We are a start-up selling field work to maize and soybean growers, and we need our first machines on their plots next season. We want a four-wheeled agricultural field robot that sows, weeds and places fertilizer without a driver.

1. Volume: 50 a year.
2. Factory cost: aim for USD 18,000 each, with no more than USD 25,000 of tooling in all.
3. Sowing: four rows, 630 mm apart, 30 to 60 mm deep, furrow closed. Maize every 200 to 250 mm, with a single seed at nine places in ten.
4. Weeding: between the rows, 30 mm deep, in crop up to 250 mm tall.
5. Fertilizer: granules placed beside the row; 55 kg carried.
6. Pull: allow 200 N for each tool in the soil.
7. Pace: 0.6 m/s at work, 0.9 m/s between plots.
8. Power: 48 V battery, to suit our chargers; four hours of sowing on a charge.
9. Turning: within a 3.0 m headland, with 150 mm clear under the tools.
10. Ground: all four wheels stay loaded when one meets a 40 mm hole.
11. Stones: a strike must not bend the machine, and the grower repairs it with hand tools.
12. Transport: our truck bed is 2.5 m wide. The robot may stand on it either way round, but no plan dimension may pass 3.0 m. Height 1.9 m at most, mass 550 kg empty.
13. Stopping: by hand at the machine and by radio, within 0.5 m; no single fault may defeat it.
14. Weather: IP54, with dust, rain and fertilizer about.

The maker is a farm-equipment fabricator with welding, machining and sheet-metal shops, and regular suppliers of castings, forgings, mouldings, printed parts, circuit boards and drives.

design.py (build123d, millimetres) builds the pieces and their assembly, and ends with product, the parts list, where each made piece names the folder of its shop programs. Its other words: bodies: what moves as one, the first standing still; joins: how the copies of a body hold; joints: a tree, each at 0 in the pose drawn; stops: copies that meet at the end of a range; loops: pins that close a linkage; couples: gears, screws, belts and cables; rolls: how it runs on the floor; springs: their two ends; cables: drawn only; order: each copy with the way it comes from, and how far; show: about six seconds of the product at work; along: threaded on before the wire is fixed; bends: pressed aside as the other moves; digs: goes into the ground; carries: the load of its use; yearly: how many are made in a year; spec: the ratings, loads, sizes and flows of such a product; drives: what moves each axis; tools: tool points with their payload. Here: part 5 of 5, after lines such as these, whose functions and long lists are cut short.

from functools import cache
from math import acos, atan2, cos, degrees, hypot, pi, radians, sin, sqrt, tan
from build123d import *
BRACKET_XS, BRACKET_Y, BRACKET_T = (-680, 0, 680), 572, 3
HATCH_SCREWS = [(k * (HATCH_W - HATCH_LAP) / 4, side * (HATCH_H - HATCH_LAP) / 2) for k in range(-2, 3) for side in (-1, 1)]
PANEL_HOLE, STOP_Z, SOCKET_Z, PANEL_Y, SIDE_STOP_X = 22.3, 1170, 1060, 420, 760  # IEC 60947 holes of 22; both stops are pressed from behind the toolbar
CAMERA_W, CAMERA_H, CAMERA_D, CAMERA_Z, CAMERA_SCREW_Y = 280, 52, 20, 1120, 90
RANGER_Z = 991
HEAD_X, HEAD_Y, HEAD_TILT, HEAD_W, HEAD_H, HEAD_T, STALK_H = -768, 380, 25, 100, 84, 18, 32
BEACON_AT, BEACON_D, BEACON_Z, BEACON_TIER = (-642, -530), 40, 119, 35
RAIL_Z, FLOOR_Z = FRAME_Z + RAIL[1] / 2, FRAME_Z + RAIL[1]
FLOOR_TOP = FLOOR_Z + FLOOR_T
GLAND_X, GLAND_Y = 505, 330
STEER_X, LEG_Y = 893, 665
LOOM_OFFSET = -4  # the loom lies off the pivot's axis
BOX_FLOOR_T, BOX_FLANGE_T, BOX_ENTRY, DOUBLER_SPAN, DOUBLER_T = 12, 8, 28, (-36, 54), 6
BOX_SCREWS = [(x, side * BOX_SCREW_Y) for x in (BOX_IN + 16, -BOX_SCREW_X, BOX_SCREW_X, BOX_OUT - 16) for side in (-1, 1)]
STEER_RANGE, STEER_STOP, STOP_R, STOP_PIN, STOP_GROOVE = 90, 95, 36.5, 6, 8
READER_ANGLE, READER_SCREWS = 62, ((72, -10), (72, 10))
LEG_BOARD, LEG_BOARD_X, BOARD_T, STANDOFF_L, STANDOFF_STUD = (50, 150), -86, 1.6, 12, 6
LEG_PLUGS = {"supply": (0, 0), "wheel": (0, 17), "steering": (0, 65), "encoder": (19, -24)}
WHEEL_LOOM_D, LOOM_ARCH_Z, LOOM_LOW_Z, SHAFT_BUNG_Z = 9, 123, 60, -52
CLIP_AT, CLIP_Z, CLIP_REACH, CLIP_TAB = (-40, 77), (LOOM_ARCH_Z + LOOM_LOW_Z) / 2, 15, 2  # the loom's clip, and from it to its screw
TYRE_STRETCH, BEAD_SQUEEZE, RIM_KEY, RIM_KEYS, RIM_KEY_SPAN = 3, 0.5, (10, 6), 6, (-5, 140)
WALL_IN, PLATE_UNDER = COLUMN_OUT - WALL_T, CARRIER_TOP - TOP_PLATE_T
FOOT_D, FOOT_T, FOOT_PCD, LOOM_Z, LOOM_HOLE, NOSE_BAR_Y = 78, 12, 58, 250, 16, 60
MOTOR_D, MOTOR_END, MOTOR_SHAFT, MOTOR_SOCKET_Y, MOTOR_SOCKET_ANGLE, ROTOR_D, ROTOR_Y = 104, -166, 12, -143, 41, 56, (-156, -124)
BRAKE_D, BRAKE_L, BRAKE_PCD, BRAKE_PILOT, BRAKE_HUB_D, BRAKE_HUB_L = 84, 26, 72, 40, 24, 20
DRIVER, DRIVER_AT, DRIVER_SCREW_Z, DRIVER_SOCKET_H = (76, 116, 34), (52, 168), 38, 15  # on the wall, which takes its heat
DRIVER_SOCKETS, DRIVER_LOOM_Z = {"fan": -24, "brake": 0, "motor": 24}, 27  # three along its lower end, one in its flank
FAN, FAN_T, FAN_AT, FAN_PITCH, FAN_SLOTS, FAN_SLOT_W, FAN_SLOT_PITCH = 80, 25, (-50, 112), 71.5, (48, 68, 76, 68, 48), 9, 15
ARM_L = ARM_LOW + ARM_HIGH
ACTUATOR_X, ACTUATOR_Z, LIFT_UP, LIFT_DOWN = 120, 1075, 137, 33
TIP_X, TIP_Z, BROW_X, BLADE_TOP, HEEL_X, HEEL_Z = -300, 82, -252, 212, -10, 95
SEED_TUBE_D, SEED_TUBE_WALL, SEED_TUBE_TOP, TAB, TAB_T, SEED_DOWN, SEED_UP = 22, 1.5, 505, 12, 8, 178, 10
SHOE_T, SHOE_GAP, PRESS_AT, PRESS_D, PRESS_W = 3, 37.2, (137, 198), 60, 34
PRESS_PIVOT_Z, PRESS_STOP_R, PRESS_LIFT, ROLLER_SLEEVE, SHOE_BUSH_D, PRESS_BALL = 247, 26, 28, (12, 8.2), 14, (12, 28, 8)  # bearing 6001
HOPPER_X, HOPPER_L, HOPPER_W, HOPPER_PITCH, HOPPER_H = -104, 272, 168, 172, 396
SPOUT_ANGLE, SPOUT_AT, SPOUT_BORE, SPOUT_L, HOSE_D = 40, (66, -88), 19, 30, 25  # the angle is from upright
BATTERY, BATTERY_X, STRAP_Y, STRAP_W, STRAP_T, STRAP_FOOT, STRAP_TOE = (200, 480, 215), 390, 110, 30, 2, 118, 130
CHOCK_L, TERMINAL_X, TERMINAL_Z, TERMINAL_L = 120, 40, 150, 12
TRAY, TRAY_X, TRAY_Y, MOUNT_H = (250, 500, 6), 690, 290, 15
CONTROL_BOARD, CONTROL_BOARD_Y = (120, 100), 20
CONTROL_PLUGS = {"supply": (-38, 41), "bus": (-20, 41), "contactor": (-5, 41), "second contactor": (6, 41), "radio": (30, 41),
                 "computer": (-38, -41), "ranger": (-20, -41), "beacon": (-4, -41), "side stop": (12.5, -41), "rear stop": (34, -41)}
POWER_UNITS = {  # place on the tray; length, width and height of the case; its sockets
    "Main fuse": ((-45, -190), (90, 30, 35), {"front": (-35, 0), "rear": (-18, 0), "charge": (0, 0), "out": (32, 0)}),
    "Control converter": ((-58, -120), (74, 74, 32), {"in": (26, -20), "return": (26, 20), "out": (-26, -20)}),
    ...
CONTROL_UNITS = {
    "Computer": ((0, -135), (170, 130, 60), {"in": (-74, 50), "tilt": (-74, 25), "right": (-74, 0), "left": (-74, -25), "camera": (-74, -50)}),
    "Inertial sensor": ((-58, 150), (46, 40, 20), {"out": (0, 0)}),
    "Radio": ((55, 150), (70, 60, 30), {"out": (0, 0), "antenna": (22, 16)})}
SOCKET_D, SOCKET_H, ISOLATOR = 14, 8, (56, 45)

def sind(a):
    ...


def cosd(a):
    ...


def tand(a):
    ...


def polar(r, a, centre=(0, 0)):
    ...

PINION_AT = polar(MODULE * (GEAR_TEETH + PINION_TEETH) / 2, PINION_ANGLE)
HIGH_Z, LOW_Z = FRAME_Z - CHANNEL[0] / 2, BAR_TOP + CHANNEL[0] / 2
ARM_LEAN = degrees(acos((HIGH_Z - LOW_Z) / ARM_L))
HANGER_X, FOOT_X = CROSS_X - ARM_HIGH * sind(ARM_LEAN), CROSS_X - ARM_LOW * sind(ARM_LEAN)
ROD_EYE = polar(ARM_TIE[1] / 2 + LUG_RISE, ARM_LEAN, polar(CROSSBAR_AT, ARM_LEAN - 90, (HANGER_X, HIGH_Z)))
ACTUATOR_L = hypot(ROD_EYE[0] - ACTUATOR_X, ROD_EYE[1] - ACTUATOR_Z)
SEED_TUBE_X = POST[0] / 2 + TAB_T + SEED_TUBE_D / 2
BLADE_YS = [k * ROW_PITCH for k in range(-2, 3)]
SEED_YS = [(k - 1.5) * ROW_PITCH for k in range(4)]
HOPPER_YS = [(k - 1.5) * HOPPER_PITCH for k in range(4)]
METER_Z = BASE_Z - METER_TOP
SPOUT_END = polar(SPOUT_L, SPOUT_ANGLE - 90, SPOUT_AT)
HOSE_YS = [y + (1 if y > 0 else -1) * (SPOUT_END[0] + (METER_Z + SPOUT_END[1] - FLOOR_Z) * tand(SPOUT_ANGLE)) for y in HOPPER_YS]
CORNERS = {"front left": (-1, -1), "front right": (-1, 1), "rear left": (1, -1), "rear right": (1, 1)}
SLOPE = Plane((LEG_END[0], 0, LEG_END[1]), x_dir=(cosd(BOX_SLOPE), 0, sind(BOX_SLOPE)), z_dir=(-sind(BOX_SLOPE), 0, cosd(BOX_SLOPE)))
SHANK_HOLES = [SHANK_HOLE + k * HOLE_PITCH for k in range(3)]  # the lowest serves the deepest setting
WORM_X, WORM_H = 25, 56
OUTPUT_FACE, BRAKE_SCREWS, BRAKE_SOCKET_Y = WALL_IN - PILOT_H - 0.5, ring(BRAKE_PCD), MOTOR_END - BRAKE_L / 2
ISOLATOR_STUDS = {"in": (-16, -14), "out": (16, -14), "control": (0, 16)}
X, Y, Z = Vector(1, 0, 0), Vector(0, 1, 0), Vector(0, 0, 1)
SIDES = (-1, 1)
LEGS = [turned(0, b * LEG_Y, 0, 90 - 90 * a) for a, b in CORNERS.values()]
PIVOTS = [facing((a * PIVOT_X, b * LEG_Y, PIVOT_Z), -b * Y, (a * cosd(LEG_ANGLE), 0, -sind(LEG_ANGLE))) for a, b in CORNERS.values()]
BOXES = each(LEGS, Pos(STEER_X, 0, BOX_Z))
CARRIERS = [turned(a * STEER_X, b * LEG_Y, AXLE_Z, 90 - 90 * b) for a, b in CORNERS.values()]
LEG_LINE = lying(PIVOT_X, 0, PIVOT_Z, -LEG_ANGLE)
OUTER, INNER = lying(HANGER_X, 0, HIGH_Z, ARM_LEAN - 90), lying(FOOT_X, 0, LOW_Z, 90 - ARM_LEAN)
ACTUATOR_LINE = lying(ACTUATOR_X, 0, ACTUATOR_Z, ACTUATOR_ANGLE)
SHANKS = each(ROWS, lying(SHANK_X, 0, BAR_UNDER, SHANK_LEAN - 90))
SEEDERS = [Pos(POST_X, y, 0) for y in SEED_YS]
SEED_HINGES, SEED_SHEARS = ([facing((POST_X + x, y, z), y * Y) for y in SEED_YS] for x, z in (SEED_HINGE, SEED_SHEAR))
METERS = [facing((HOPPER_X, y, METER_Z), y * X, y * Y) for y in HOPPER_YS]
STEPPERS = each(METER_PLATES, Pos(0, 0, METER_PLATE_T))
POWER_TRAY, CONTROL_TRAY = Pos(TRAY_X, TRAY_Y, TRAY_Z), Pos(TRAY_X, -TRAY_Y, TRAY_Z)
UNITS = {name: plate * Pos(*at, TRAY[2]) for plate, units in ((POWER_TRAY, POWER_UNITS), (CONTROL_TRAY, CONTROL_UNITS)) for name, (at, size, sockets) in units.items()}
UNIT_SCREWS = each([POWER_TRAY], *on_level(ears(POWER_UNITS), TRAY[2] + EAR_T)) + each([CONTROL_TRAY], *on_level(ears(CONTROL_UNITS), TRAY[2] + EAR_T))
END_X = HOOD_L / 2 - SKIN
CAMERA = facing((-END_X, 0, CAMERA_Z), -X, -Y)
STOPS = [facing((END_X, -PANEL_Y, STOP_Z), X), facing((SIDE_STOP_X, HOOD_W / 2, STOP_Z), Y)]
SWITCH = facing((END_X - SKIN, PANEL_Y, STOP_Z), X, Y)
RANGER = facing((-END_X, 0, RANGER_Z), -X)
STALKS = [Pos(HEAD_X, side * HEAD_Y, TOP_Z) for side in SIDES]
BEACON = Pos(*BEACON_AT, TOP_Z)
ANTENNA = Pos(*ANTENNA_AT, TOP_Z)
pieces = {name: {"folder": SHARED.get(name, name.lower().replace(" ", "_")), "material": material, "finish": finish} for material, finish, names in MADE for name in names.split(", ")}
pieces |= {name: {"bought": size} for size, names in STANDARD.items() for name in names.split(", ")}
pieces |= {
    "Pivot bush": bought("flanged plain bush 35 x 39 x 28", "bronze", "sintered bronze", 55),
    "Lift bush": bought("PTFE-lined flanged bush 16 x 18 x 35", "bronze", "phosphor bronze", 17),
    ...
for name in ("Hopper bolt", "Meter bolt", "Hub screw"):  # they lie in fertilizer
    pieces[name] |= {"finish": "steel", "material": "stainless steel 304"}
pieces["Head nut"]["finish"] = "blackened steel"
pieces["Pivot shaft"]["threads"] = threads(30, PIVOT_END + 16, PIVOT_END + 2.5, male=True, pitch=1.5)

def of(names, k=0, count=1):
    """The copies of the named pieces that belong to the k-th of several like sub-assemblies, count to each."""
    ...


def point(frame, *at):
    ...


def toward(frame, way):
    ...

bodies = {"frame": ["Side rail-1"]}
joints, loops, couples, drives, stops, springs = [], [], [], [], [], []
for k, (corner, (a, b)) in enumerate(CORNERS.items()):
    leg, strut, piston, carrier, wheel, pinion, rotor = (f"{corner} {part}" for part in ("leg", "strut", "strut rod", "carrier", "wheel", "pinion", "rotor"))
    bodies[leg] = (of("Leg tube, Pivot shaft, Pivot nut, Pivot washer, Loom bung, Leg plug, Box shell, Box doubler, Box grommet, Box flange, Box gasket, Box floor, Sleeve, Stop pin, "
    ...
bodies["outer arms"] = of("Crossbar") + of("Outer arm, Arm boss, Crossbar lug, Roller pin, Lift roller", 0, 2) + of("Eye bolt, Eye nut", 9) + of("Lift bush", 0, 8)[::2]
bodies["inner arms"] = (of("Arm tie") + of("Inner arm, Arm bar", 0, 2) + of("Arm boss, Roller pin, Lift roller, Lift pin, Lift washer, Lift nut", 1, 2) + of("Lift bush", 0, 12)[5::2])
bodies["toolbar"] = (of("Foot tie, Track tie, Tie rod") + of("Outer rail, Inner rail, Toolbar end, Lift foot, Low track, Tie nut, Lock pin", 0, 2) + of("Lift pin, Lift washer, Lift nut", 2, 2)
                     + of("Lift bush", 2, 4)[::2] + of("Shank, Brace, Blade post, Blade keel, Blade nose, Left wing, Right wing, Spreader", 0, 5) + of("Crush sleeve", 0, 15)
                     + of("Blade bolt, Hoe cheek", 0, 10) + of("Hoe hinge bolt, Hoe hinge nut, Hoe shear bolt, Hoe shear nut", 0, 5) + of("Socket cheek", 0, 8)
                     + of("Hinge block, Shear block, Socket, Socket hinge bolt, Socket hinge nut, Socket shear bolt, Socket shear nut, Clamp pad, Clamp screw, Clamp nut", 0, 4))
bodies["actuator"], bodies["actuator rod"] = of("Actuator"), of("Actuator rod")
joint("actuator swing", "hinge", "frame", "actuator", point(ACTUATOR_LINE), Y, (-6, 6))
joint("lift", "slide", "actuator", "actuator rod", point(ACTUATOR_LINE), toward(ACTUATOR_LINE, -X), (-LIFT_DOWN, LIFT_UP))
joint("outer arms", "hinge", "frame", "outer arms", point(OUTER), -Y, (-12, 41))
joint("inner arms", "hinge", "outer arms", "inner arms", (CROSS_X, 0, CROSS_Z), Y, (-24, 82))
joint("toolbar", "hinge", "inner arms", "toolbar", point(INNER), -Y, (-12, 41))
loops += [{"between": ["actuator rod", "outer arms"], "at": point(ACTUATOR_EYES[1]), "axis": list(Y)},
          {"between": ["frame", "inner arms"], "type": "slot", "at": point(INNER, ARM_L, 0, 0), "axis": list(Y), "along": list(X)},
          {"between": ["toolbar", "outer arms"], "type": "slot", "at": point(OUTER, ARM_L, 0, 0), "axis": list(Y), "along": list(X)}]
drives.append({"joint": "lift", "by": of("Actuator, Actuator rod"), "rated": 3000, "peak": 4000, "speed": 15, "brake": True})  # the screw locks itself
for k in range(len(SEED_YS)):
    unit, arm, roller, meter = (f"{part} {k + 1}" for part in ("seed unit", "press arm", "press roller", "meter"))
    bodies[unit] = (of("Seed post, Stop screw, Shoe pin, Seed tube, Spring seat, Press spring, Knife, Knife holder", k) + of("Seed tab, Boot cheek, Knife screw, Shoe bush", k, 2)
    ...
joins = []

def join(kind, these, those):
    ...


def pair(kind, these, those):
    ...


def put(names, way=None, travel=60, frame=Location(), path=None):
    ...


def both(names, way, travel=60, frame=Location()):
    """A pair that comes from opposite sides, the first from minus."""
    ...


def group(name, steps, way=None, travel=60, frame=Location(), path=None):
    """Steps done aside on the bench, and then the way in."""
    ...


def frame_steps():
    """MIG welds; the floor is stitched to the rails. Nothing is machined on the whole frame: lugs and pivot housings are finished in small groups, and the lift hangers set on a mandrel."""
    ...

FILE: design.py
def carrier_steps(k):
    at = CARRIERS[k]
    cheeks, bars, rings = of("Carrier cheek", k, 2), of("Cover bar", k, 3), [of("Outer ring, Inner ring", 2 * k + n) for n in range(2)]
    join("weld", cheeks, of("Carrier top, Carrier wall", k) + bars)
    join("weld", of("Carrier top", k), of("Carrier wall", k))
    pair("press", of("Carrier wall, Steering shaft", k), of("Wall grommet, Shaft bung", k))
    join("press", of("Axle housing", k), of("Outer ring", k, 2) + of("Axle seal", k))
    join("press", of("Axle", k), of("Inner ring", k, 2))
    join("snap", of("Axle clip", k), of("Axle", k))
    housing = [put(of("Axle housing", k)), put(rings[0], -Y, 40, at), put(of("Axle spacer", k), Y, 90, at), put(rings[1], Y, 40, at), put(of("Axle seal", k), Y, 30, at),
               put(of("Axle", k), Y, 200, at), put(of("Axle clip", k), -Y, 60, at), put(of("Drive key", k), frame=at, path=[10 * Z, -60 * Y])]
    return [put(of("Carrier top", k)), put(of("Carrier wall", k), -Z), *both(cheeks, X, 60, at), put(bars[:2], -Y, 200, at), put(bars[2:], Y, 200, at), put(of("Wall grommet", k), -Y, 200, at),
            put(of("Steering shaft", k), -Z, 560), put(of("Shaft screw", k, 4), -Z, 400), put(of("Shaft bung", k), -Z, 400),
            put(of("Carrier nose", k), Y, 200, at), put(of("Cover screw", k, 6)[4:], -Z, 400),
            *group(f"axle housing {k + 1}", housing, Y, 300, at), put(of("Wheel motor, Wheel motor shaft, Reducer output", k), -Y, 200, at), put(of("Housing screw", k, 4), Y, 200, at),
            put(of("Brake, Brake hub", k), -Y, 100, at), put(of("Brake screw", k, 4), -Y, 100, at), put(of("Wheel driver, Fan", k), -Y, 200, at), put(of("Drive screw", k, 2), Y, 200, at),
            put(of("Fan screw", k, 4), -Y, 200, at), put(of("Carrier cover", k), -Y, 200, at),
            put(of("Cover screw", k, 6)[:2], -Y, 100, at), put(of("Cover screw", k, 6)[2:4], -Z),
            put(of("Hub key", k), frame=at, path=[10 * Z, 150 * Y]), put(of("Hub", k), Y, 150, at), put(of("Axle washer", k), Y, 100, at), put(of("Axle nut", k), Y, 100, at)]


def steering_steps(k):
    at = BOXES[k]
    join("press", of("Sleeve", k), of("Bearing cup", k, 2) + of("Steering seal, Stop pin", k))
    join("press", of("Steering shaft", k), of("Bearing cone", 2 * k) + of("Shaft grommet", k))
    join("glue", of("Steering gear", k), of("Encoder ring", k))
    sleeve = [put(of("Sleeve", k)), put(of("Bearing cup, Bearing cone", 2 * k), -Z), put(of("Steering seal", k), -Z), put(of("Bearing cup, Bearing cone", 2 * k + 1), Z),
              put(of("Stop pin", k), Z), put(of("Box floor", k), Z, 120), put(of("Sleeve screw", k, 4), Z, 120), put(of("Steering motor, Steering motor shaft", k), Z, 120),
              put(of("Steering motor screw", k, 4), -Z), put(of("Encoder head", k), Z, 120), put(of("Encoder screw", k, 2), Z, 120), put(of("Standoff", k, 4), Z, 120),
              put(of("Leg board", k), Z, 120), put(of("Board screw", k, 4), Z, 120), put(of("Loom stay", k), Z, 120), put(of("Stay screw", k, 2), Z, 120),
              put(of("Loom clip", k), Z), put(of("Clip screw", k), -Y, 30, at)]
    return [*group(f"steering unit {k + 1}", sleeve, Z, 150), put(of("Steering key", k), frame=at, path=[5 * X, 60 * Z]),
            *group(f"steering gear {k + 1}", [put(of("Steering gear", k)), put(of("Encoder ring", k), -Z)], Z), put(of("Steering nut", k), Z), put(of("Shaft grommet", k), Z),
            put(of("Pinion", k), Z), put(of("Pinion washer", k), Z), put(of("Pinion screw", k), Z), put(of("Box gasket", k), Z, 150), put(of("Box shim", k, len(BOX_SCREWS)), Z, 150)]


def leg_steps(k):
    """The four inner box screws are reached by turning the carrier from under each."""
    at, line = BOXES[k], LEGS[k] * LEG_LINE
    join("weld", of("Box shell", k), of("Box cheek", k, 2) + of("Box doubler, Box flange, Leg tube", k))
    join("weld", of("Box doubler, Box flange", k), of("Box cheek", k, 2))
    join("weld", of("Leg tube", k), of("Leg lug", k, 2) + of("Pivot shaft", k))
    pair("press", of("Leg tube, Box shell, Pivot shaft", k), of("Leg plug, Box grommet, Loom bung", k))
    weldment = [put(of("Box shell", k)), put(of("Box doubler", k), Y, 220, at), *both(of("Box cheek", k, 2), Y, 60, at), put(of("Box flange", k), -Z), put(of("Leg tube", k), -X, 100, line),
                put(of("Pivot shaft", k), Z, 150, PIVOTS[k]), put(of("Leg lug", k, 2), Z, 60, line), put(of("Leg plug", k), -X, 40, line),
                put(of("Box grommet", k), frame=at, path=[-30 * SLOPE.z_dir, -120 * Z])]
    return [*group(f"leg weldment {k + 1}", weldment, Z, 150), put(of("Box screw", k, len(BOX_SCREWS)), frame=at, path=[-30 * Z, 300 * X])]


def wheel_steps(k):
    at = CARRIERS[k]
    join("weld", of("Rim", k), of("Wheel web, Rim flange", k) + of("Rim key", k, RIM_KEYS))
    join("press", of("Rim", k), of("Tyre", k))
    join("weld", of("Wheel disc", k), of("Disc post", k, 4))
    wheel = [put(of("Rim", k)), put(of("Wheel web, Rim flange", k), -Y, 120, at), put(of("Rim key", k, RIM_KEYS), Y, 200, at), put(of("Tyre", k), Y, 220, at)]
    disc = [put(of("Wheel disc", k)), put(of("Disc post", k, 4), -Y, 60, at)]
    return [*group(f"wheel {k + 1}", wheel, Y, 250, at), put(of("Wheel bolt", k, 4), Y, 150, at), *group(f"wheel disc {k + 1}", disc, Y, 150, at), put(of("Disc screw", k, 4), -Y, 300, at)]


def corner_steps(k):
    out = toward(CARRIERS[k], Y)
    corner = carrier_steps(k) + steering_steps(k) + leg_steps(k) + wheel_steps(k)
    return [*group(f"corner {k + 1}", corner, Vector(out), 300), put(of("Pivot washer", k), Z, 60, PIVOTS[k]), put(of("Pivot nut", k), Z, 60, PIVOTS[k]), put(of("Loom bung", k), Z, 30, PIVOTS[k]),
            put(of("Strut, Strut rod", k), frame=LEGS[k], path=[40 * X, 300 * Vector(out) * (1 if k > 1 else -1)]), put(of("Eye bolt", k, 2), Vector(out), 200), put(of("Eye nut", k, 2), -Vector(out), 15)]


def pin_steps(n):
    """Both pins of the n-th pivot of the scissors."""
    return [*both(of("Lift pin", n, 2), Y, 100), *both(of("Lift washer", n, 2), -Y, 40), *both(of("Lift nut", n, 2), -Y, 40)]


def lift_steps():
    bushes, bosses, outer, inner = of("Lift bush", 0, 12), of("Arm boss", 0, 4), of("Outer arm", 0, 2), of("Inner arm", 0, 2)
    pair("weld", outer + inner, bosses)
    pair("press", bushes, [name for hosts in ((outer, of("Lift hanger", 0, 2)), (bosses[:2], bosses[2:]), (of("Lift foot", 0, 2), inner)) for side in zip(*hosts) for name in side])
    join("weld", of("Crossbar"), outer + of("Crossbar lug", 0, 2))
    join("weld", of("Arm tie"), inner)
    pair("weld", outer + inner + of("Arm bar", 0, 2), of("Roller pin", 0, 2) + of("Arm bar", 0, 2) + of("Roller pin", 1, 2))
    outer_steps = [put(of("Crossbar")), *both(outer, Y), *both(bosses[:2], Y), put(of("Crossbar lug", 0, 2), Z, 60, OUTER), *both(of("Roller pin", 0, 2), Y),
                   *both(bushes[0:4:2], -Y), *both(bushes[4:8:2], -Y), *both(of("Lift roller", 0, 2), Y)]
    inner_steps = [put(of("Arm tie")), *both(inner, Y), *both(bosses[2:], Y), put(of("Arm bar", 0, 2), X, 100, INNER), *both(of("Roller pin", 1, 2), Y),
                   *both(bushes[5:8:2], Y), *both(bushes[9:12:2], Y), *both(of("Lift roller", 1, 2), Y)]
    return [*both(bushes[1:4:2], Y, 200), *group("inner arms", inner_steps, path=[340 * X, -600 * Z]), *group("outer arms", outer_steps, path=[-100 * X - 20 * Z, -700 * Z]),
            *pin_steps(0), *pin_steps(1), put(of("Actuator, Actuator rod"), frame=ACTUATOR_LINE, path=[-10 * X - 20 * Z, -21 * Z, -600 * X]),
            put(of("Eye bolt", 4, 2), -Y, 50), put(of("Eye nut", 4, 2), Y, 30), *both(of("Apron", 0, 2), Y, 50)]

def toolbar_steps():
    outer, inner, ends, feet, tracks = (of(name, 0, 2) for name in ("Outer rail", "Inner rail", "Toolbar end", "Lift foot", "Low track"))
    join("weld", ends, outer + inner)
    join("weld", feet, [outer[0], inner[0], *of("Foot tie")])
    join("weld", tracks, outer + inner)
    pair("snap", of("Lock pin", 0, 2), tracks)
    join("weld", inner, of("Hoe cheek", 0, 10))
    pair("weld", of("Shank", 0, 5), of("Brace", 0, 5))
    pair("weld", [shank for shank in of("Shank", 0, 5) for x in SHANK_HOLES], of("Crush sleeve", 0, 15))
    join("weld", outer[1:], of("Hinge block, Shear block", 0, 4))
    weldment = [put(inner), *both(ends, Y), *both(outer, X), put(feet, Z), put(of("Foot tie"), Z), put(tracks, Z), put(of("Hoe cheek", 0, 10), -Z),
                put(of("Hinge block", 0, 4), Z), put(of("Shear block", 0, 4), -Z), *both(of("Lift bush", 2, 4)[::2], -Y)]
    steps = [*group("toolbar", weldment, path=[-300 * X, -500 * Z]), *pin_steps(2), put(of("Track tie"), X, 100), put(of("Tie rod"), Y, 600), *both(of("Tie nut", 0, 2), Y, 30), put(of("Lock pin", 0, 2), Z, 80)]
    for k in range(len(BLADE_YS)):
        wings = of("Left wing, Right wing", k)
        join("weld", of("Blade keel", k), of("Blade post, Blade nose", k))
        join("weld", wings, of("Blade nose, Spreader", k))
        blade = [put(of("Blade post", k)), put(of("Blade keel", k), -X), put(of("Blade nose", k), -X), *both(wings, Y), put(of("Spreader", k), X, 100)]
        shank = [put(of("Shank", k)), put(of("Brace", k), Z, 60, SHANKS[k]), put(of("Crush sleeve", k, 3), Z, 60, SHANKS[k])]
        steps += [*group(f"shank {k + 1}", shank, -Z, 100), put(of("Hoe hinge bolt, Hoe shear bolt", k), -Y), put(of("Hoe hinge nut, Hoe shear nut", k), Y, 30),
                  *group(f"blade {k + 1}", blade, X, 250, SHANKS[k])]
    steps.append(put(of("Blade bolt", 0, 10), Z, 200, SHANKS[0]))
    for k in range(len(SEED_YS)):
        tabs, shoes, pegs, sleeves, shims = (of(name, k, 2) for name in ("Seed tab", "Shoe", "Spring peg", "Roller sleeve", "Roller shim"))
        cheeks = of("Socket cheek", k, 2)
        join("weld", of("Socket", k), cheeks)
        join("weld", of("Clamp pad", k), cheeks[1:])
        join("weld", of("Seed post", k), tabs + of("Knife holder", k))
        join("weld", of("Seed tube", k), tabs + of("Spring seat", k))
        join("weld", of("Knife", k), of("Boot cheek", k, 2))
        join("weld", of("Shoe tie", k), shoes + pegs[:1])
        join("weld", of("Spring seat", k), pegs[1:])
        join("press", of("Seed post", k), of("Shoe pin", k) + of("Shoe bush", k, 2))
        join("press", of("Press roller", k), of("Roller outer ring", k, 2))
        roller = [put(of("Press roller", k)), *(put(of("Roller outer ring, Roller inner ring", 2 * k + n), side * Y) for n, side in enumerate(SIDES)), put(sleeves[1:], Y), *both(shims, Y)]
        arm = [put(of("Shoe tie", k)), put(pegs[:1], Z), *both(shoes, Y), *group(f"roller {k + 1}", roller, -Z, 100), put(of("Roller bolt", 2 * k + 1), -Y, 100), put(of("Roller nut", 2 * k + 1), Y, 40)]
        boot = [put(of("Knife", k)), *both(of("Boot cheek", k, 2), Y)]
        unit = [put(of("Seed post", k)), put(tabs, X), put(of("Seed tube", k), X), put(of("Spring seat", k), X), put(pegs[1:], -Z), put(of("Knife holder", k), -X),
                *both(of("Shoe bush", k, 2), Y), put(sleeves[:1], Y), put(of("Press spring", k), -Z, 120), *group(f"press arm {k + 1}", arm, -Z, 120),
                put(of("Roller bolt", 2 * k), -Y, 100), put(of("Roller nut", 2 * k), Y, 40), put(of("Shoe pin", k), Y),
                *group(f"boot {k + 1}", boot, -Z, 200), put(of("Knife screw", k, 2), -Y, 30)]
        clamp = [put(of("Clamp screw", k)), put(of("Clamp nut", k), -Y, 30)]
        socket = [put(of("Socket", k)), *both(cheeks, Y), put(of("Clamp pad", k), Y)]
        steps += [*group(f"socket {k + 1}", socket, X, 100), put(of("Socket hinge bolt, Socket shear bolt", k), Z, 80, SEED_HINGES[k]), put(of("Socket hinge nut, Socket shear nut", k), -Z, 20, SEED_HINGES[k]),
                  *group(f"coulter {k + 1}", unit, -Z, 400), put(of("Stop screw", k), Y, 30), *group(f"clamp {k + 1}", clamp, Y, 25)]
    return steps


def supply_steps():
    units = of("Main fuse, Control converter, Fuse block, Tool converter, Meter driver, Lift driver") + of("Contactor", 0, 2)
    power = [put(of("Power tray")), put(units, Z, 100), put(of("Unit screw", 0, 2 * len(POWER_UNITS)), Z, 100)]
    control = [put(of("Control tray")), put(of(", ".join(CONTROL_UNITS)), Z, 100), put(of("Unit screw", 0, len(UNIT_SCREWS))[2 * len(POWER_UNITS):], Z, 100),
               put(of("Standoff", 4, 4), Z, 100), put(of("Control board"), Z, 100), put(of("Board screw", 4, 4), Z, 100)]
    pair("glue", of("Strap, Hose tail", 0, 4), of("Strap pad, Funnel gasket", 0, 4))
    straps = [step for k in range(4) for step in group(f"strap {k + 1}", [put(of("Strap", k)), put(of("Strap pad", k), -Z, 240)], path=[240 * Z, SIDES[k // 2] * 20 * X, 80 * Z])]
    return [put(of("Rubber mount", 0, 8), Z, 300), put(of("Mount screw", 0, 8), -Z, 100), *group("power tray", power, Z, 300), *group("control tray", control, Z, 300),
            put(of("Tray screw", 0, 8), Z, 300), put(of("Battery", 0, 2), Z, 320), *straps, put(of("Strap screw", 0, 8), Z, 320),
            *(put(of("Hose tail", k), Vector(-sind(32), cosd(32)), 120, at) for k, at in enumerate(METERS)), put(of("Funnel screw", 0, 8), Z, 200), put(of("Funnel gasket", 0, 4), Z, 200)]


def hood_steps():
    """TIG welds, ground flush."""
    sides, ends, tops, kerbs, brackets = of("Left side, Right side"), of("Front panel, Rear panel"), of("Front top, Rear top"), of("Kerb", 0, 2), of("Hood bracket", 0, 6)
    join("weld", sides, ends + tops)
    pair("weld", tops * 2 + tops[:1], ends + of("Stiffener", 0, 2) + tops[1:])
    pair("weld", tops + kerbs[:1], kerbs + kerbs[1:])
    pair("weld", [side for side in sides for x in BRACKET_XS], brackets)
    pair("press", brackets, of("Bracket nut", 0, 6))
    join("press", ends[1:], of("Hatch nut", 0, len(HATCH_SCREWS)))
    join("glue", of("Hatch"), of("Hatch gasket"))
    pair("press", of("Stalk", 0, 2), of("Stalk pin", 0, 2))
    feet = [step for k in range(6) for step in group(f"bracket {k + 1}", [put(of("Hood bracket", k)), put(of("Bracket nut", k), Z)], -Z, 100)]
    hood = [put(tops[:1]), put(tops[1:], X), put(kerbs[:1], Z), put(kerbs[1:], Z), put(of("Stiffener", 0, 2), -Z), put(sides, -Z), put(ends, -Z, 350), *feet,
            put(of("Hatch nut", 0, len(HATCH_SCREWS)), -X, 30), put(of("Stop button, Charge socket"), X), put(of("Stop button", 1), Y),
            put(of("Panel nut") + of("Panel nut", 2), -X), put(of("Panel nut", 1), -Y), put(of("Isolator"), -X), put(of("Panel nut", 3), X),
            put(of("Camera, Projector window") + of("Camera lens", 0, 3) + of("Camera window", 0, 2), -X), put(of("Camera screw", 0, 2), X),
            put(of("Range sensor"), -X), put(of("Sensor nut"), X), put(of("Stalk", 0, 2), Z), put(of("Stalk pin", 0, 2), Z), put(of("Stalk nut", 0, 2), -Z),
            put(of("Head nut", 0, 2), Z), put(of("Row head, Row head face"), Z), put(of("Row head, Row head face", 1), Z),
            put(of("Beacon foot, Beacon pole, Beacon base, Green lamp, Amber lamp, Red lamp, Beacon cap") + of("Beacon screw", 0, 3), Z),
            put(of("Sensor nut", 1), -Z), put(of("Antenna"), Z), put(of("Sensor nut", 2), -Z)]
    hatch = [put(of("Hatch")), put(of("Hatch gasket"), -X), put(of("Hatch spacer", 0, len(HATCH_SCREWS)), -X)]
    return [*group("hood", hood, Z, 400), put(of("Hood screw", 0, 6), -Z, 100), *group("hatch", hatch, X), put(of("Hatch screw", 0, len(HATCH_SCREWS)), X)]


def deck_steps():
    join("glue", of("Deck"), of("Air filter, Deck seal", 0, 2) + of("Base gasket", 0, 4))
    pair("snap", of("Lid", 0, 4), of("Hopper", 0, 4))
    deck = [put(of("Deck")), put(of("Air filter", 0, 2), -Z), put(of("Deck seal", 0, 2), -Z), put(of("Base gasket", 0, 4), Z)]
    steps = [*group("deck", deck, Z, 100), put(of("Deck screw", 0, 4), Z)]
    for k, at in enumerate(METERS):
        join("press", of("Hopper base", k), of("Hopper nut", k, 4))
        join("press", of("Meter plate", k), of("Meter seal", k))
        drive = [put(of("Meter plate", k)), put(of("Meter seal", k), -Z, 30, at), put(of("Stepper, Stepper shaft", k), Z, 60, at), put(of("Stepper screw", k, 4), Z, 80, at),
                 put(of("Meter hub", k), -Z, 60, at), put(of("Hub screw", k), X, 100, at), put(of("Cell roller", k), -Z, 60, at),
                 put(of("Brush", k), -Z, 60, at), put(of("Ejector", k), X - Y, 60, at), put(of("Brush screw, Ejector screw", k), Z, 80, at)]
        meter = [put(of("Meter housing", k)), *group(f"meter drive {k + 1}", drive, Z, 120, at), put(of("Meter screw", k, 4), Z, 80, at),
                 *(put(of(name, k), -Z, 100, at) for name in ("Soybean roller", "Fertilizer roller", "Stowing screw"))]
        hopper = [put(of("Hopper base", k)), put(of("Hopper nut", k, 4), -Z), put(of("Hopper gasket", k), Z), put(of("Hopper", k), Z), put(of("Hopper washer", k, 6), Z, 420),
                  put(of("Hopper bolt", k, 4), Z, 420), *group(f"meter {k + 1}", meter, -Z, 100), put(of("Meter bolt", k, 2), Z, 420)]
        screws = of("Base screw", k, 4)
        steps += [*group(f"hopper {k + 1}", hopper, Z, 600), put(screws[:2], path=[20 * Z, -60 * X]), put(screws[2:], path=[20 * Z, 60 * X])]
    return steps + [put(of("Lid", 0, 4), Z)]


order = frame_steps() + lift_steps() + toolbar_steps() + [step for k in range(4) for step in corner_steps(k)] + supply_steps() + hood_steps() + deck_steps()


# Electrics
# 48 V rail: two batteries in parallel, 100 A > main fuse 100 A > isolator > two contactors of 150 A in series > fuse block (four ways of 40 A, one of 15 A).
# 12 V rail: control converter, 10 A, fed ahead of the contactors > control board > computer, radio, beacon, range sensor, contactor coils.
# 24 V rail: tool converter, 15 A, on the fuse block's 15 A way > meter driver and lift driver.
# CAN runs from the control board to the fuse block's junction, and from there in the four leg looms and by a lead each to the meter driver and the lift driver.
#   On both boards the pair passes a dual TVS array between its plugs and the transceiver.
# Each corner: the leg loom (4 x 2.5 mm2, CAN and the stop pair) runs from the fuse block through a gland, the hollow pivot and the leg tube to the leg board.
#   Its peak is 24 + 13 = 37 A, on two contacts of 23 A a pole. The looms are drawn in with their contacts crimped on, which then click into the plug housings.
#   Steering motor, 6 A, 13 A peak, and its encoder: the leg board's bridge and counter, by the steering lead. The worm holds the angle.
#   It runs a tenth of the time; its sealed steel box sheds those 20 W at a rise of 10 K.
#   Absolute steering encoder, 5 V 0.1 A: the leg board's serial input, by the encoder lead.
#   Wheel driver, 18 A, 24 A peak: the wheel loom (4 x 1.5 mm2, CAN and the stop pair), from the leg board down the hollow steering shaft.
#   A clip beside the gear holds it in the box, and a bung grips and seals it at the shaft's foot; it twists over the 270 between them (torsion cable, 360 degrees a metre).
#   Wheel motor and its encoder: the wheel driver, by the motor lead. Brake, 0.25 A, and fan, 0.06 A: the wheel driver's outputs, by a lead each.
#   At rated load motor, gears, brake and driver lose 180 W. The fan draws 30 m3/h in under the bulge and past them, a rise of 19 K.
# Steppers, 2.8 A: the meter driver, one lead each, which lies loose and gives 140 when its meter is lifted out.
# Actuator, 5 A, with end switches and position sensor: the lift driver, by one lead.
# Stereo camera, row cameras and inertial sensor: the computer's ports, one lead each. Range sensor and beacon: the control board, one lead each. Antenna: the radio, by a coaxial lead.
# Stop loops A and B: each runs through one contact of both buttons and one of the radio's relays, and feeds one contactor and one core of the stop pair.
#   Either loop, once open, cuts the 48 V; the pair also switches off the wheel drivers' torque and brake outputs, whatever the motors feed back. Each driver's chopper holds the bus under 56 V.
#   The side button's plug has six poles, the rear button's eight and the beacon's four, so no lead fits another's socket.
# The charging socket goes to the return bar and, by a fuse of 30 A, to the batteries. The control converter's feed has the main cables' section.
# Both boards are varnished against damp and fertilizer dust.
# All returns meet at the return bar; the frame carries no current. Each battery switches itself off on a short, overcharge or heat.

def lead(d, *stretches, finish="black rubber"):
    """A cable through corners, given as (body, frame, points) for each body that it lies on; the corners are rounded to 3.2 diameters."""
    corners = [(body, (frame * Pos(*at)).position) for body, frame, points in stretches for at in points]
    ways = [(b[1] - a[1]).normalized() for a, b in zip(corners, corners[1:])]
    through, radius = [(*corners[0], ways[0])], 3.2 * d
    for (body, at), a, b in zip(corners[1:], ways, ways[1:]):
        half = a.get_angle(b) / 2
        crown = at + (b - a).normalized() * radius * (1 / cosd(half) - 1)
        through += [(body, at - a * radius * tand(half), a), (body, crown, (a + b).normalized()), (body, at + b * radius * tand(half), b)]
    through.append((*corners[-1], ways[-1]))
    return {"d": d, "finish": finish, "through": [[body, [round(v, 2) for v in at], [round(v, 3) for v in way]] for body, at, way in through]}


def on_frame(*points):
    return "frame", Location(), points


def port(unit, socket):
    at, size, sockets = (POWER_UNITS | CONTROL_UNITS)[unit]
    return point(UNITS[unit], *sockets[socket], size[2] + SOCKET_H)


def stud(name):
    """Out of the isolator's back."""
    return [point(SWITCH, *ISOLATOR_STUDS[name], -ISOLATOR[1] - SOCKET_H - out) for out in (0, 35)]


def driver_socket(name, z=DRIVER_AT[1] - DRIVER[1] / 2 - SOCKET_H):
    return DRIVER_AT[0] + DRIVER_SOCKETS[name], DRIVER_Y, z


def plug(name):
    x, y = CONTROL_PLUGS[name]
    return point(CONTROL_TRAY, x, CONTROL_BOARD_Y + y, TRAY[2] + STANDOFF_L + BOARD_T)


def leg_plug(name, z=BOX_FLOOR_T + STANDOFF_L + BOARD_T):
    x, y = LEG_PLUGS[name]
    return LEG_BOARD_X + x, y, z


def rising(end, z):
    return end, (*end[:2], z)


def arch(d, start, end, z, finish="black rubber"):
    return lead(d, on_frame(*rising(start, z), *rising(end, z)[::-1]), finish=finish)


def lane(start, z, y, x):
    """Up from a unit, down to the floor beside the trays, and forward along it to x."""
    return (*rising(start, z), (LANE_X, y, z), (LANE_X, y, LANE_Z), (x, y, LANE_Z))


LANE_X, LANE_Z, RED = 535, FLOOR_TOP + 6, "red rubber"
DRIVER_Y, DRIVER_LOOM = WALL_IN - DRIVER_SOCKET_H, (DRIVER_AT[0] - DRIVER[0] / 2 - SOCKET_H, DRIVER_AT[1] + DRIVER_LOOM_Z)
MOTOR_SOCKET, WORM_Z = polar(MOTOR_D / 2 + 6, MOTOR_SOCKET_ANGLE), BOX_FLOOR_T + WORM_H / 2
cables = [
    *(lead(d, on_frame(*stud(name), *rising(end, stud(name)[0][2])[::-1]), finish=RED)
      for d, name, end in ((8, "in", port("Main fuse", "out")), (8, "out", port("Contactor", "in")), (8, "control", port("Control converter", "in")))),
    arch(8, port("Contactor", "out"), port("Second contactor", "in"), 1100, RED), arch(8, port("Second contactor", "out"), port("Fuse block", "in"), 1100, RED),
    arch(4, port("Second contactor", "coil"), plug("second contactor"), 1118), arch(4, port("Fuse block", "meter bus"), port("Meter driver", "bus"), 1068),
    arch(4, port("Fuse block", "lift bus"), port("Lift driver", "bus"), 1080), arch(3, port("Radio", "antenna"), point(ANTENNA, 0, 0, -14), 1200), arch(6, port("Fuse block", "tools"), port("Tool converter", "in"), 1058),
    arch(6, port("Tool converter", "meters"), port("Meter driver", "in"), 1058), arch(6, port("Tool converter", "lift"), port("Lift driver", "in"), 1058),
    arch(6, port("Control converter", "out"), plug("supply"), 1055), arch(4, port("Fuse block", "bus"), plug("bus"), 1088), arch(4, port("Contactor", "coil"), plug("contactor"), 1110),
    arch(4, port("Radio", "out"), plug("radio"), 1048), arch(6, port("Computer", "in"), plug("computer"), 1082), arch(4, port("Computer", "tilt"), port("Inertial sensor", "out"), 1095),
    arch(6, port("Control converter", "return"), port("Fuse block", "control"), 1058),
    *(lead(6, on_frame((END_X - 24, PANEL_Y, z), (790, PANEL_Y, z), (790, 330, over), *rising(port(unit, "charge"), over)[::-1]), finish=finish)
      for unit, z, over, finish in (("Main fuse", SOCKET_Z + 5, 1135, RED), ("Fuse block", SOCKET_Z - 5, 1122, "black rubber"))),
    lead(5, on_frame(point(STOPS[0], 0, 0, -40), (770, -PANEL_Y, STOP_Z), *rising(plug("rear stop"), STOP_Z)[::-1])),
    lead(5, on_frame(*rising(plug("side stop"), STOP_Z), (SIDE_STOP_X - 60, 490, STOP_Z), (SIDE_STOP_X, 550, STOP_Z), point(STOPS[1], 0, 0, -40))),
    lead(5, on_frame(*lane(plug("beacon"), 1120, -540, BEACON_AT[0] + 60), (*BEACON_AT, LANE_Z), point(BEACON, 0, 0, -14))),
    lead(4, on_frame(*lane(plug("ranger"), 1105, -478, -785), (-785, 0, RANGER_Z), point(RANGER, 0, 0, -30))),
    lead(6, on_frame(*lane(port("Computer", "camera"), 1082, -508, -805), (-805, -40, LANE_Z), (-805, -40, CAMERA_Z - 60), (-805, 0, CAMERA_Z), point(CAMERA, 0, 0, -10))),
    lead(6, on_frame(*lane(port("Lift driver", "out"), 1052, 488, 60), (60, 150, LANE_Z)), ("actuator", ACTUATOR_LINE, [(46, 70, -45), (46, 22 + SOCKET_H, -45)])),
]
for n, (stalk, side) in enumerate(zip(STALKS, SIDES)):
    run = lane(port("Computer", ("left", "right")[n]), 1088, -496 + 8 * n, HEAD_X + 12 * n)
    cables.append(lead(4, on_frame(*run, (HEAD_X, side * HEAD_Y, LANE_Z), point(stalk, 0, 0, STALK_H + 13))))

for n, side in enumerate(SIDES):  # minus to the return bar, plus to the main fuse
    ends = [port(unit, ("front", "rear")[n]) for unit in ("Fuse block", "Main fuse")]
    for pole, end, finish in zip(SIDES, ends, ("black rubber", RED)):
        terminal = Vector(side * BATTERY_X + pole * TERMINAL_X, BATTERY[1] / 2 + TERMINAL_L, FLOOR_TOP + TERMINAL_Z)
        y = 505 + 5 * pole if side < 0 else 305 - 10 * pole
        run = lane(end, 1150 + 6 * pole, y, terminal.X) if side < 0 else (*rising(end, terminal.Z), (LANE_X, y, terminal.Z))
        cables.append(lead(8, on_frame(*run, (terminal.X, y, terminal.Z), terminal), finish=finish))

for k, (corner, (a, b)) in enumerate(CORNERS.items()):
    leg, carrier = f"{corner} leg", f"{corner} carrier"
    source, gland, over = port("Fuse block", corner), (a * GLAND_X, b * GLAND_Y), 1070 + 12 * k
    run = (*lane(source, over, b * 525, -400), (-400, b * 400, over)) if a < 0 else rising(source, over)
    entry = point(PIVOTS[k], LOOM_OFFSET, 0, LEG_Y - GLAND_Y - 80)
    cables += [
        lead(10, on_frame(*run, (*gland, over), (*gland, entry[2]), entry), (leg, PIVOTS[k], [(LOOM_OFFSET, 0, LOOM_OFFSET)]),
             (leg, BOXES[k], [leg_plug("supply", 98), leg_plug("supply")])),
        lead(WHEEL_LOOM_D, (leg, BOXES[k], [leg_plug("wheel"), leg_plug("wheel", LOOM_LOW_Z), (*CLIP_AT, LOOM_LOW_Z), (*CLIP_AT, LOOM_ARCH_Z), (0, 0, LOOM_ARCH_Z)]),
             (carrier, CARRIERS[k], [(0, 0, LOOM_Z), (0, -100, LOOM_Z), (-62, -100, LOOM_Z), (-62, DRIVER_Y, DRIVER_LOOM[1]), (DRIVER_LOOM[0], DRIVER_Y, DRIVER_LOOM[1])])),
        lead(6, (leg, BOXES[k], [(PINION_AT[0] + WORM_X - 36, 68, WORM_Z), (20, 68, WORM_Z), (-20, 68, 49), leg_plug("steering", 49), leg_plug("steering")])),
        lead(4, (leg, BOXES[k] * Rot(0, 0, READER_ANGLE), [(57, 11, BOX_FLOOR_T + 18), (57, 24, BOX_FLOOR_T + 18)]), (leg, BOXES[k], [(-38, 50, 46), (-56, 5, 52), leg_plug("encoder", 52), leg_plug("encoder")])),
        lead(7, (carrier, CARRIERS[k], [driver_socket("motor"), driver_socket("motor", 66), (driver_socket("motor")[0], MOTOR_SOCKET_Y, 66), (MOTOR_SOCKET[0], MOTOR_SOCKET_Y, MOTOR_SOCKET[1])])),
        lead(5, (carrier, CARRIERS[k], [driver_socket("brake"), driver_socket("brake", 72), (0, BRAKE_SOCKET_Y, 72), (0, BRAKE_SOCKET_Y, BRAKE_D / 2 + 6)])),
        lead(3, (carrier, CARRIERS[k], [driver_socket("fan"), driver_socket("fan", 85), (FAN_AT[0] + FAN / 2, DRIVER_Y, 85)])),
    ]

for k, (meter, y, hose_y, seed_y) in enumerate(zip(METERS, HOPPER_YS, HOSE_YS, SEED_YS)):
    side = 1 if y > 0 else -1
    stepper, x = point(STEPPERS[k], 0, 0, 58), HOPPER_X + side * (100 + 6 * (k % 2))
    run = lane(port("Meter driver", k), 1054 + 6 * k, 460 + 6 * k, x)
    cables.append(lead(5, on_frame(*run, (x, y, LANE_Z), (x, y, METER_Z), stepper)))
    fall = 60 + 20 * abs(k - 1.5)  # the seed hose runs on under the floor, clear of the rails
    cables.append(lead(HOSE_D, on_frame(point(meter, *SPOUT_END, 0), (HOPPER_X, hose_y + side * fall * tand(SPOUT_ANGLE), FLOOR_Z - fall)),
                       (f"seed unit {k + 1}", SEEDERS[k], [(SEED_TUBE_X, 0, SEED_TUBE_TOP + 110), (SEED_TUBE_X, 0, SEED_TUBE_TOP)]), finish="clear"))
WHEELS = [f"{corner} wheel" for corner in CORNERS]


def steered(front, rear):
    return {f"{corner} steering": front if a < 0 else rear for corner, (a, b) in CORNERS.items()}


def metered(angle):
    return {f"meter {k + 1}": angle for k in range(len(HOPPER_YS))}


def raised(lift):
    """How far the toolbar rises when the actuator draws in by so much."""
    arm, base = hypot(ROD_EYE[0] - HANGER_X, ROD_EYE[1] - HIGH_Z), hypot(ACTUATOR_X - HANGER_X, ACTUATOR_Z - HIGH_Z)
    before, after = (degrees(acos((arm ** 2 + base ** 2 - length ** 2) / (2 * arm * base))) for length in (ACTUATOR_L, ACTUATOR_L - lift))
    return ARM_L * (cosd(ARM_LEAN) - cosd(ARM_LEAN + before - after))


def sowing(drop, lift):
    """The posts let down by so much, the lift set, and the press rollers riding on the soil."""
    reach, low = hypot(PRESS_AT[0], PRESS_PIVOT_Z - PRESS_AT[1]), degrees(atan2(PRESS_PIVOT_Z - PRESS_AT[1], PRESS_AT[0]))
    swing = max(0, low + 90 - degrees(acos(max(-1, (drop - raised(lift) + PRESS_D / 2 - PRESS_PIVOT_Z) / reach))))
    return {"lift": lift} | {f"{name} {k + 1}": value for k in range(len(SEED_YS)) for name, value in (("seed depth", -drop), ("press arm", round(swing, 1)))}


product = {
    "name": "Four-wheeled field robot",
    "yearly": 50,
    "pieces": pieces,
    "bodies": bodies,
    "joins": joins,
    "joints": joints,
    "stops": stops,
    "loops": loops,
    "couples": couples,
    "springs": springs,
    "drives": drives,
    "rolls": {"along": [-1, 0, 0], "wheels": [[wheel, *of("Tyre", k)] for k, wheel in enumerate(WHEELS)]},
    "tools": [{"on": "Inner rail-1", "at": [TIP_X, 0, TIP_Z], "payload_kg": 20}],  # soil and trash on the blades
    "carries": [{"on": of("Hopper", 0, 4), "newtons": 550}, {"on": of("Blade nose", 0, 5), "newtons": 1000, "way": [1, 0, 0]},
                {"on": of("Knife", 0, 4), "newtons": 800, "way": [1, 0, 0]}],
    "digs": of("Knife, Press roller", 0, 4) + of("Boot cheek", 0, 8),
    "bends": [[apron, "Actuator-1"] for apron in of("Apron", 0, 2)],
    "cables": cables,
    "order": order,
    "show": [{"move": sowing(SEED_DOWN, -17), "seconds": 0.8}, {"move": {"roll": 900} | metered(141), "seconds": 1.8, "steady": True},
             {"move": sowing(0, LIFT_UP), "seconds": 1.2}, {"move": steered(STEER_RANGE, STEER_RANGE), "seconds": 1},
             {"move": steered(0, 0) | {"lift": 0}, "seconds": 1.2}],
    "spec": {"grams": 400000, "volts": 48, "ip": 54, "run_hours": 4},
}
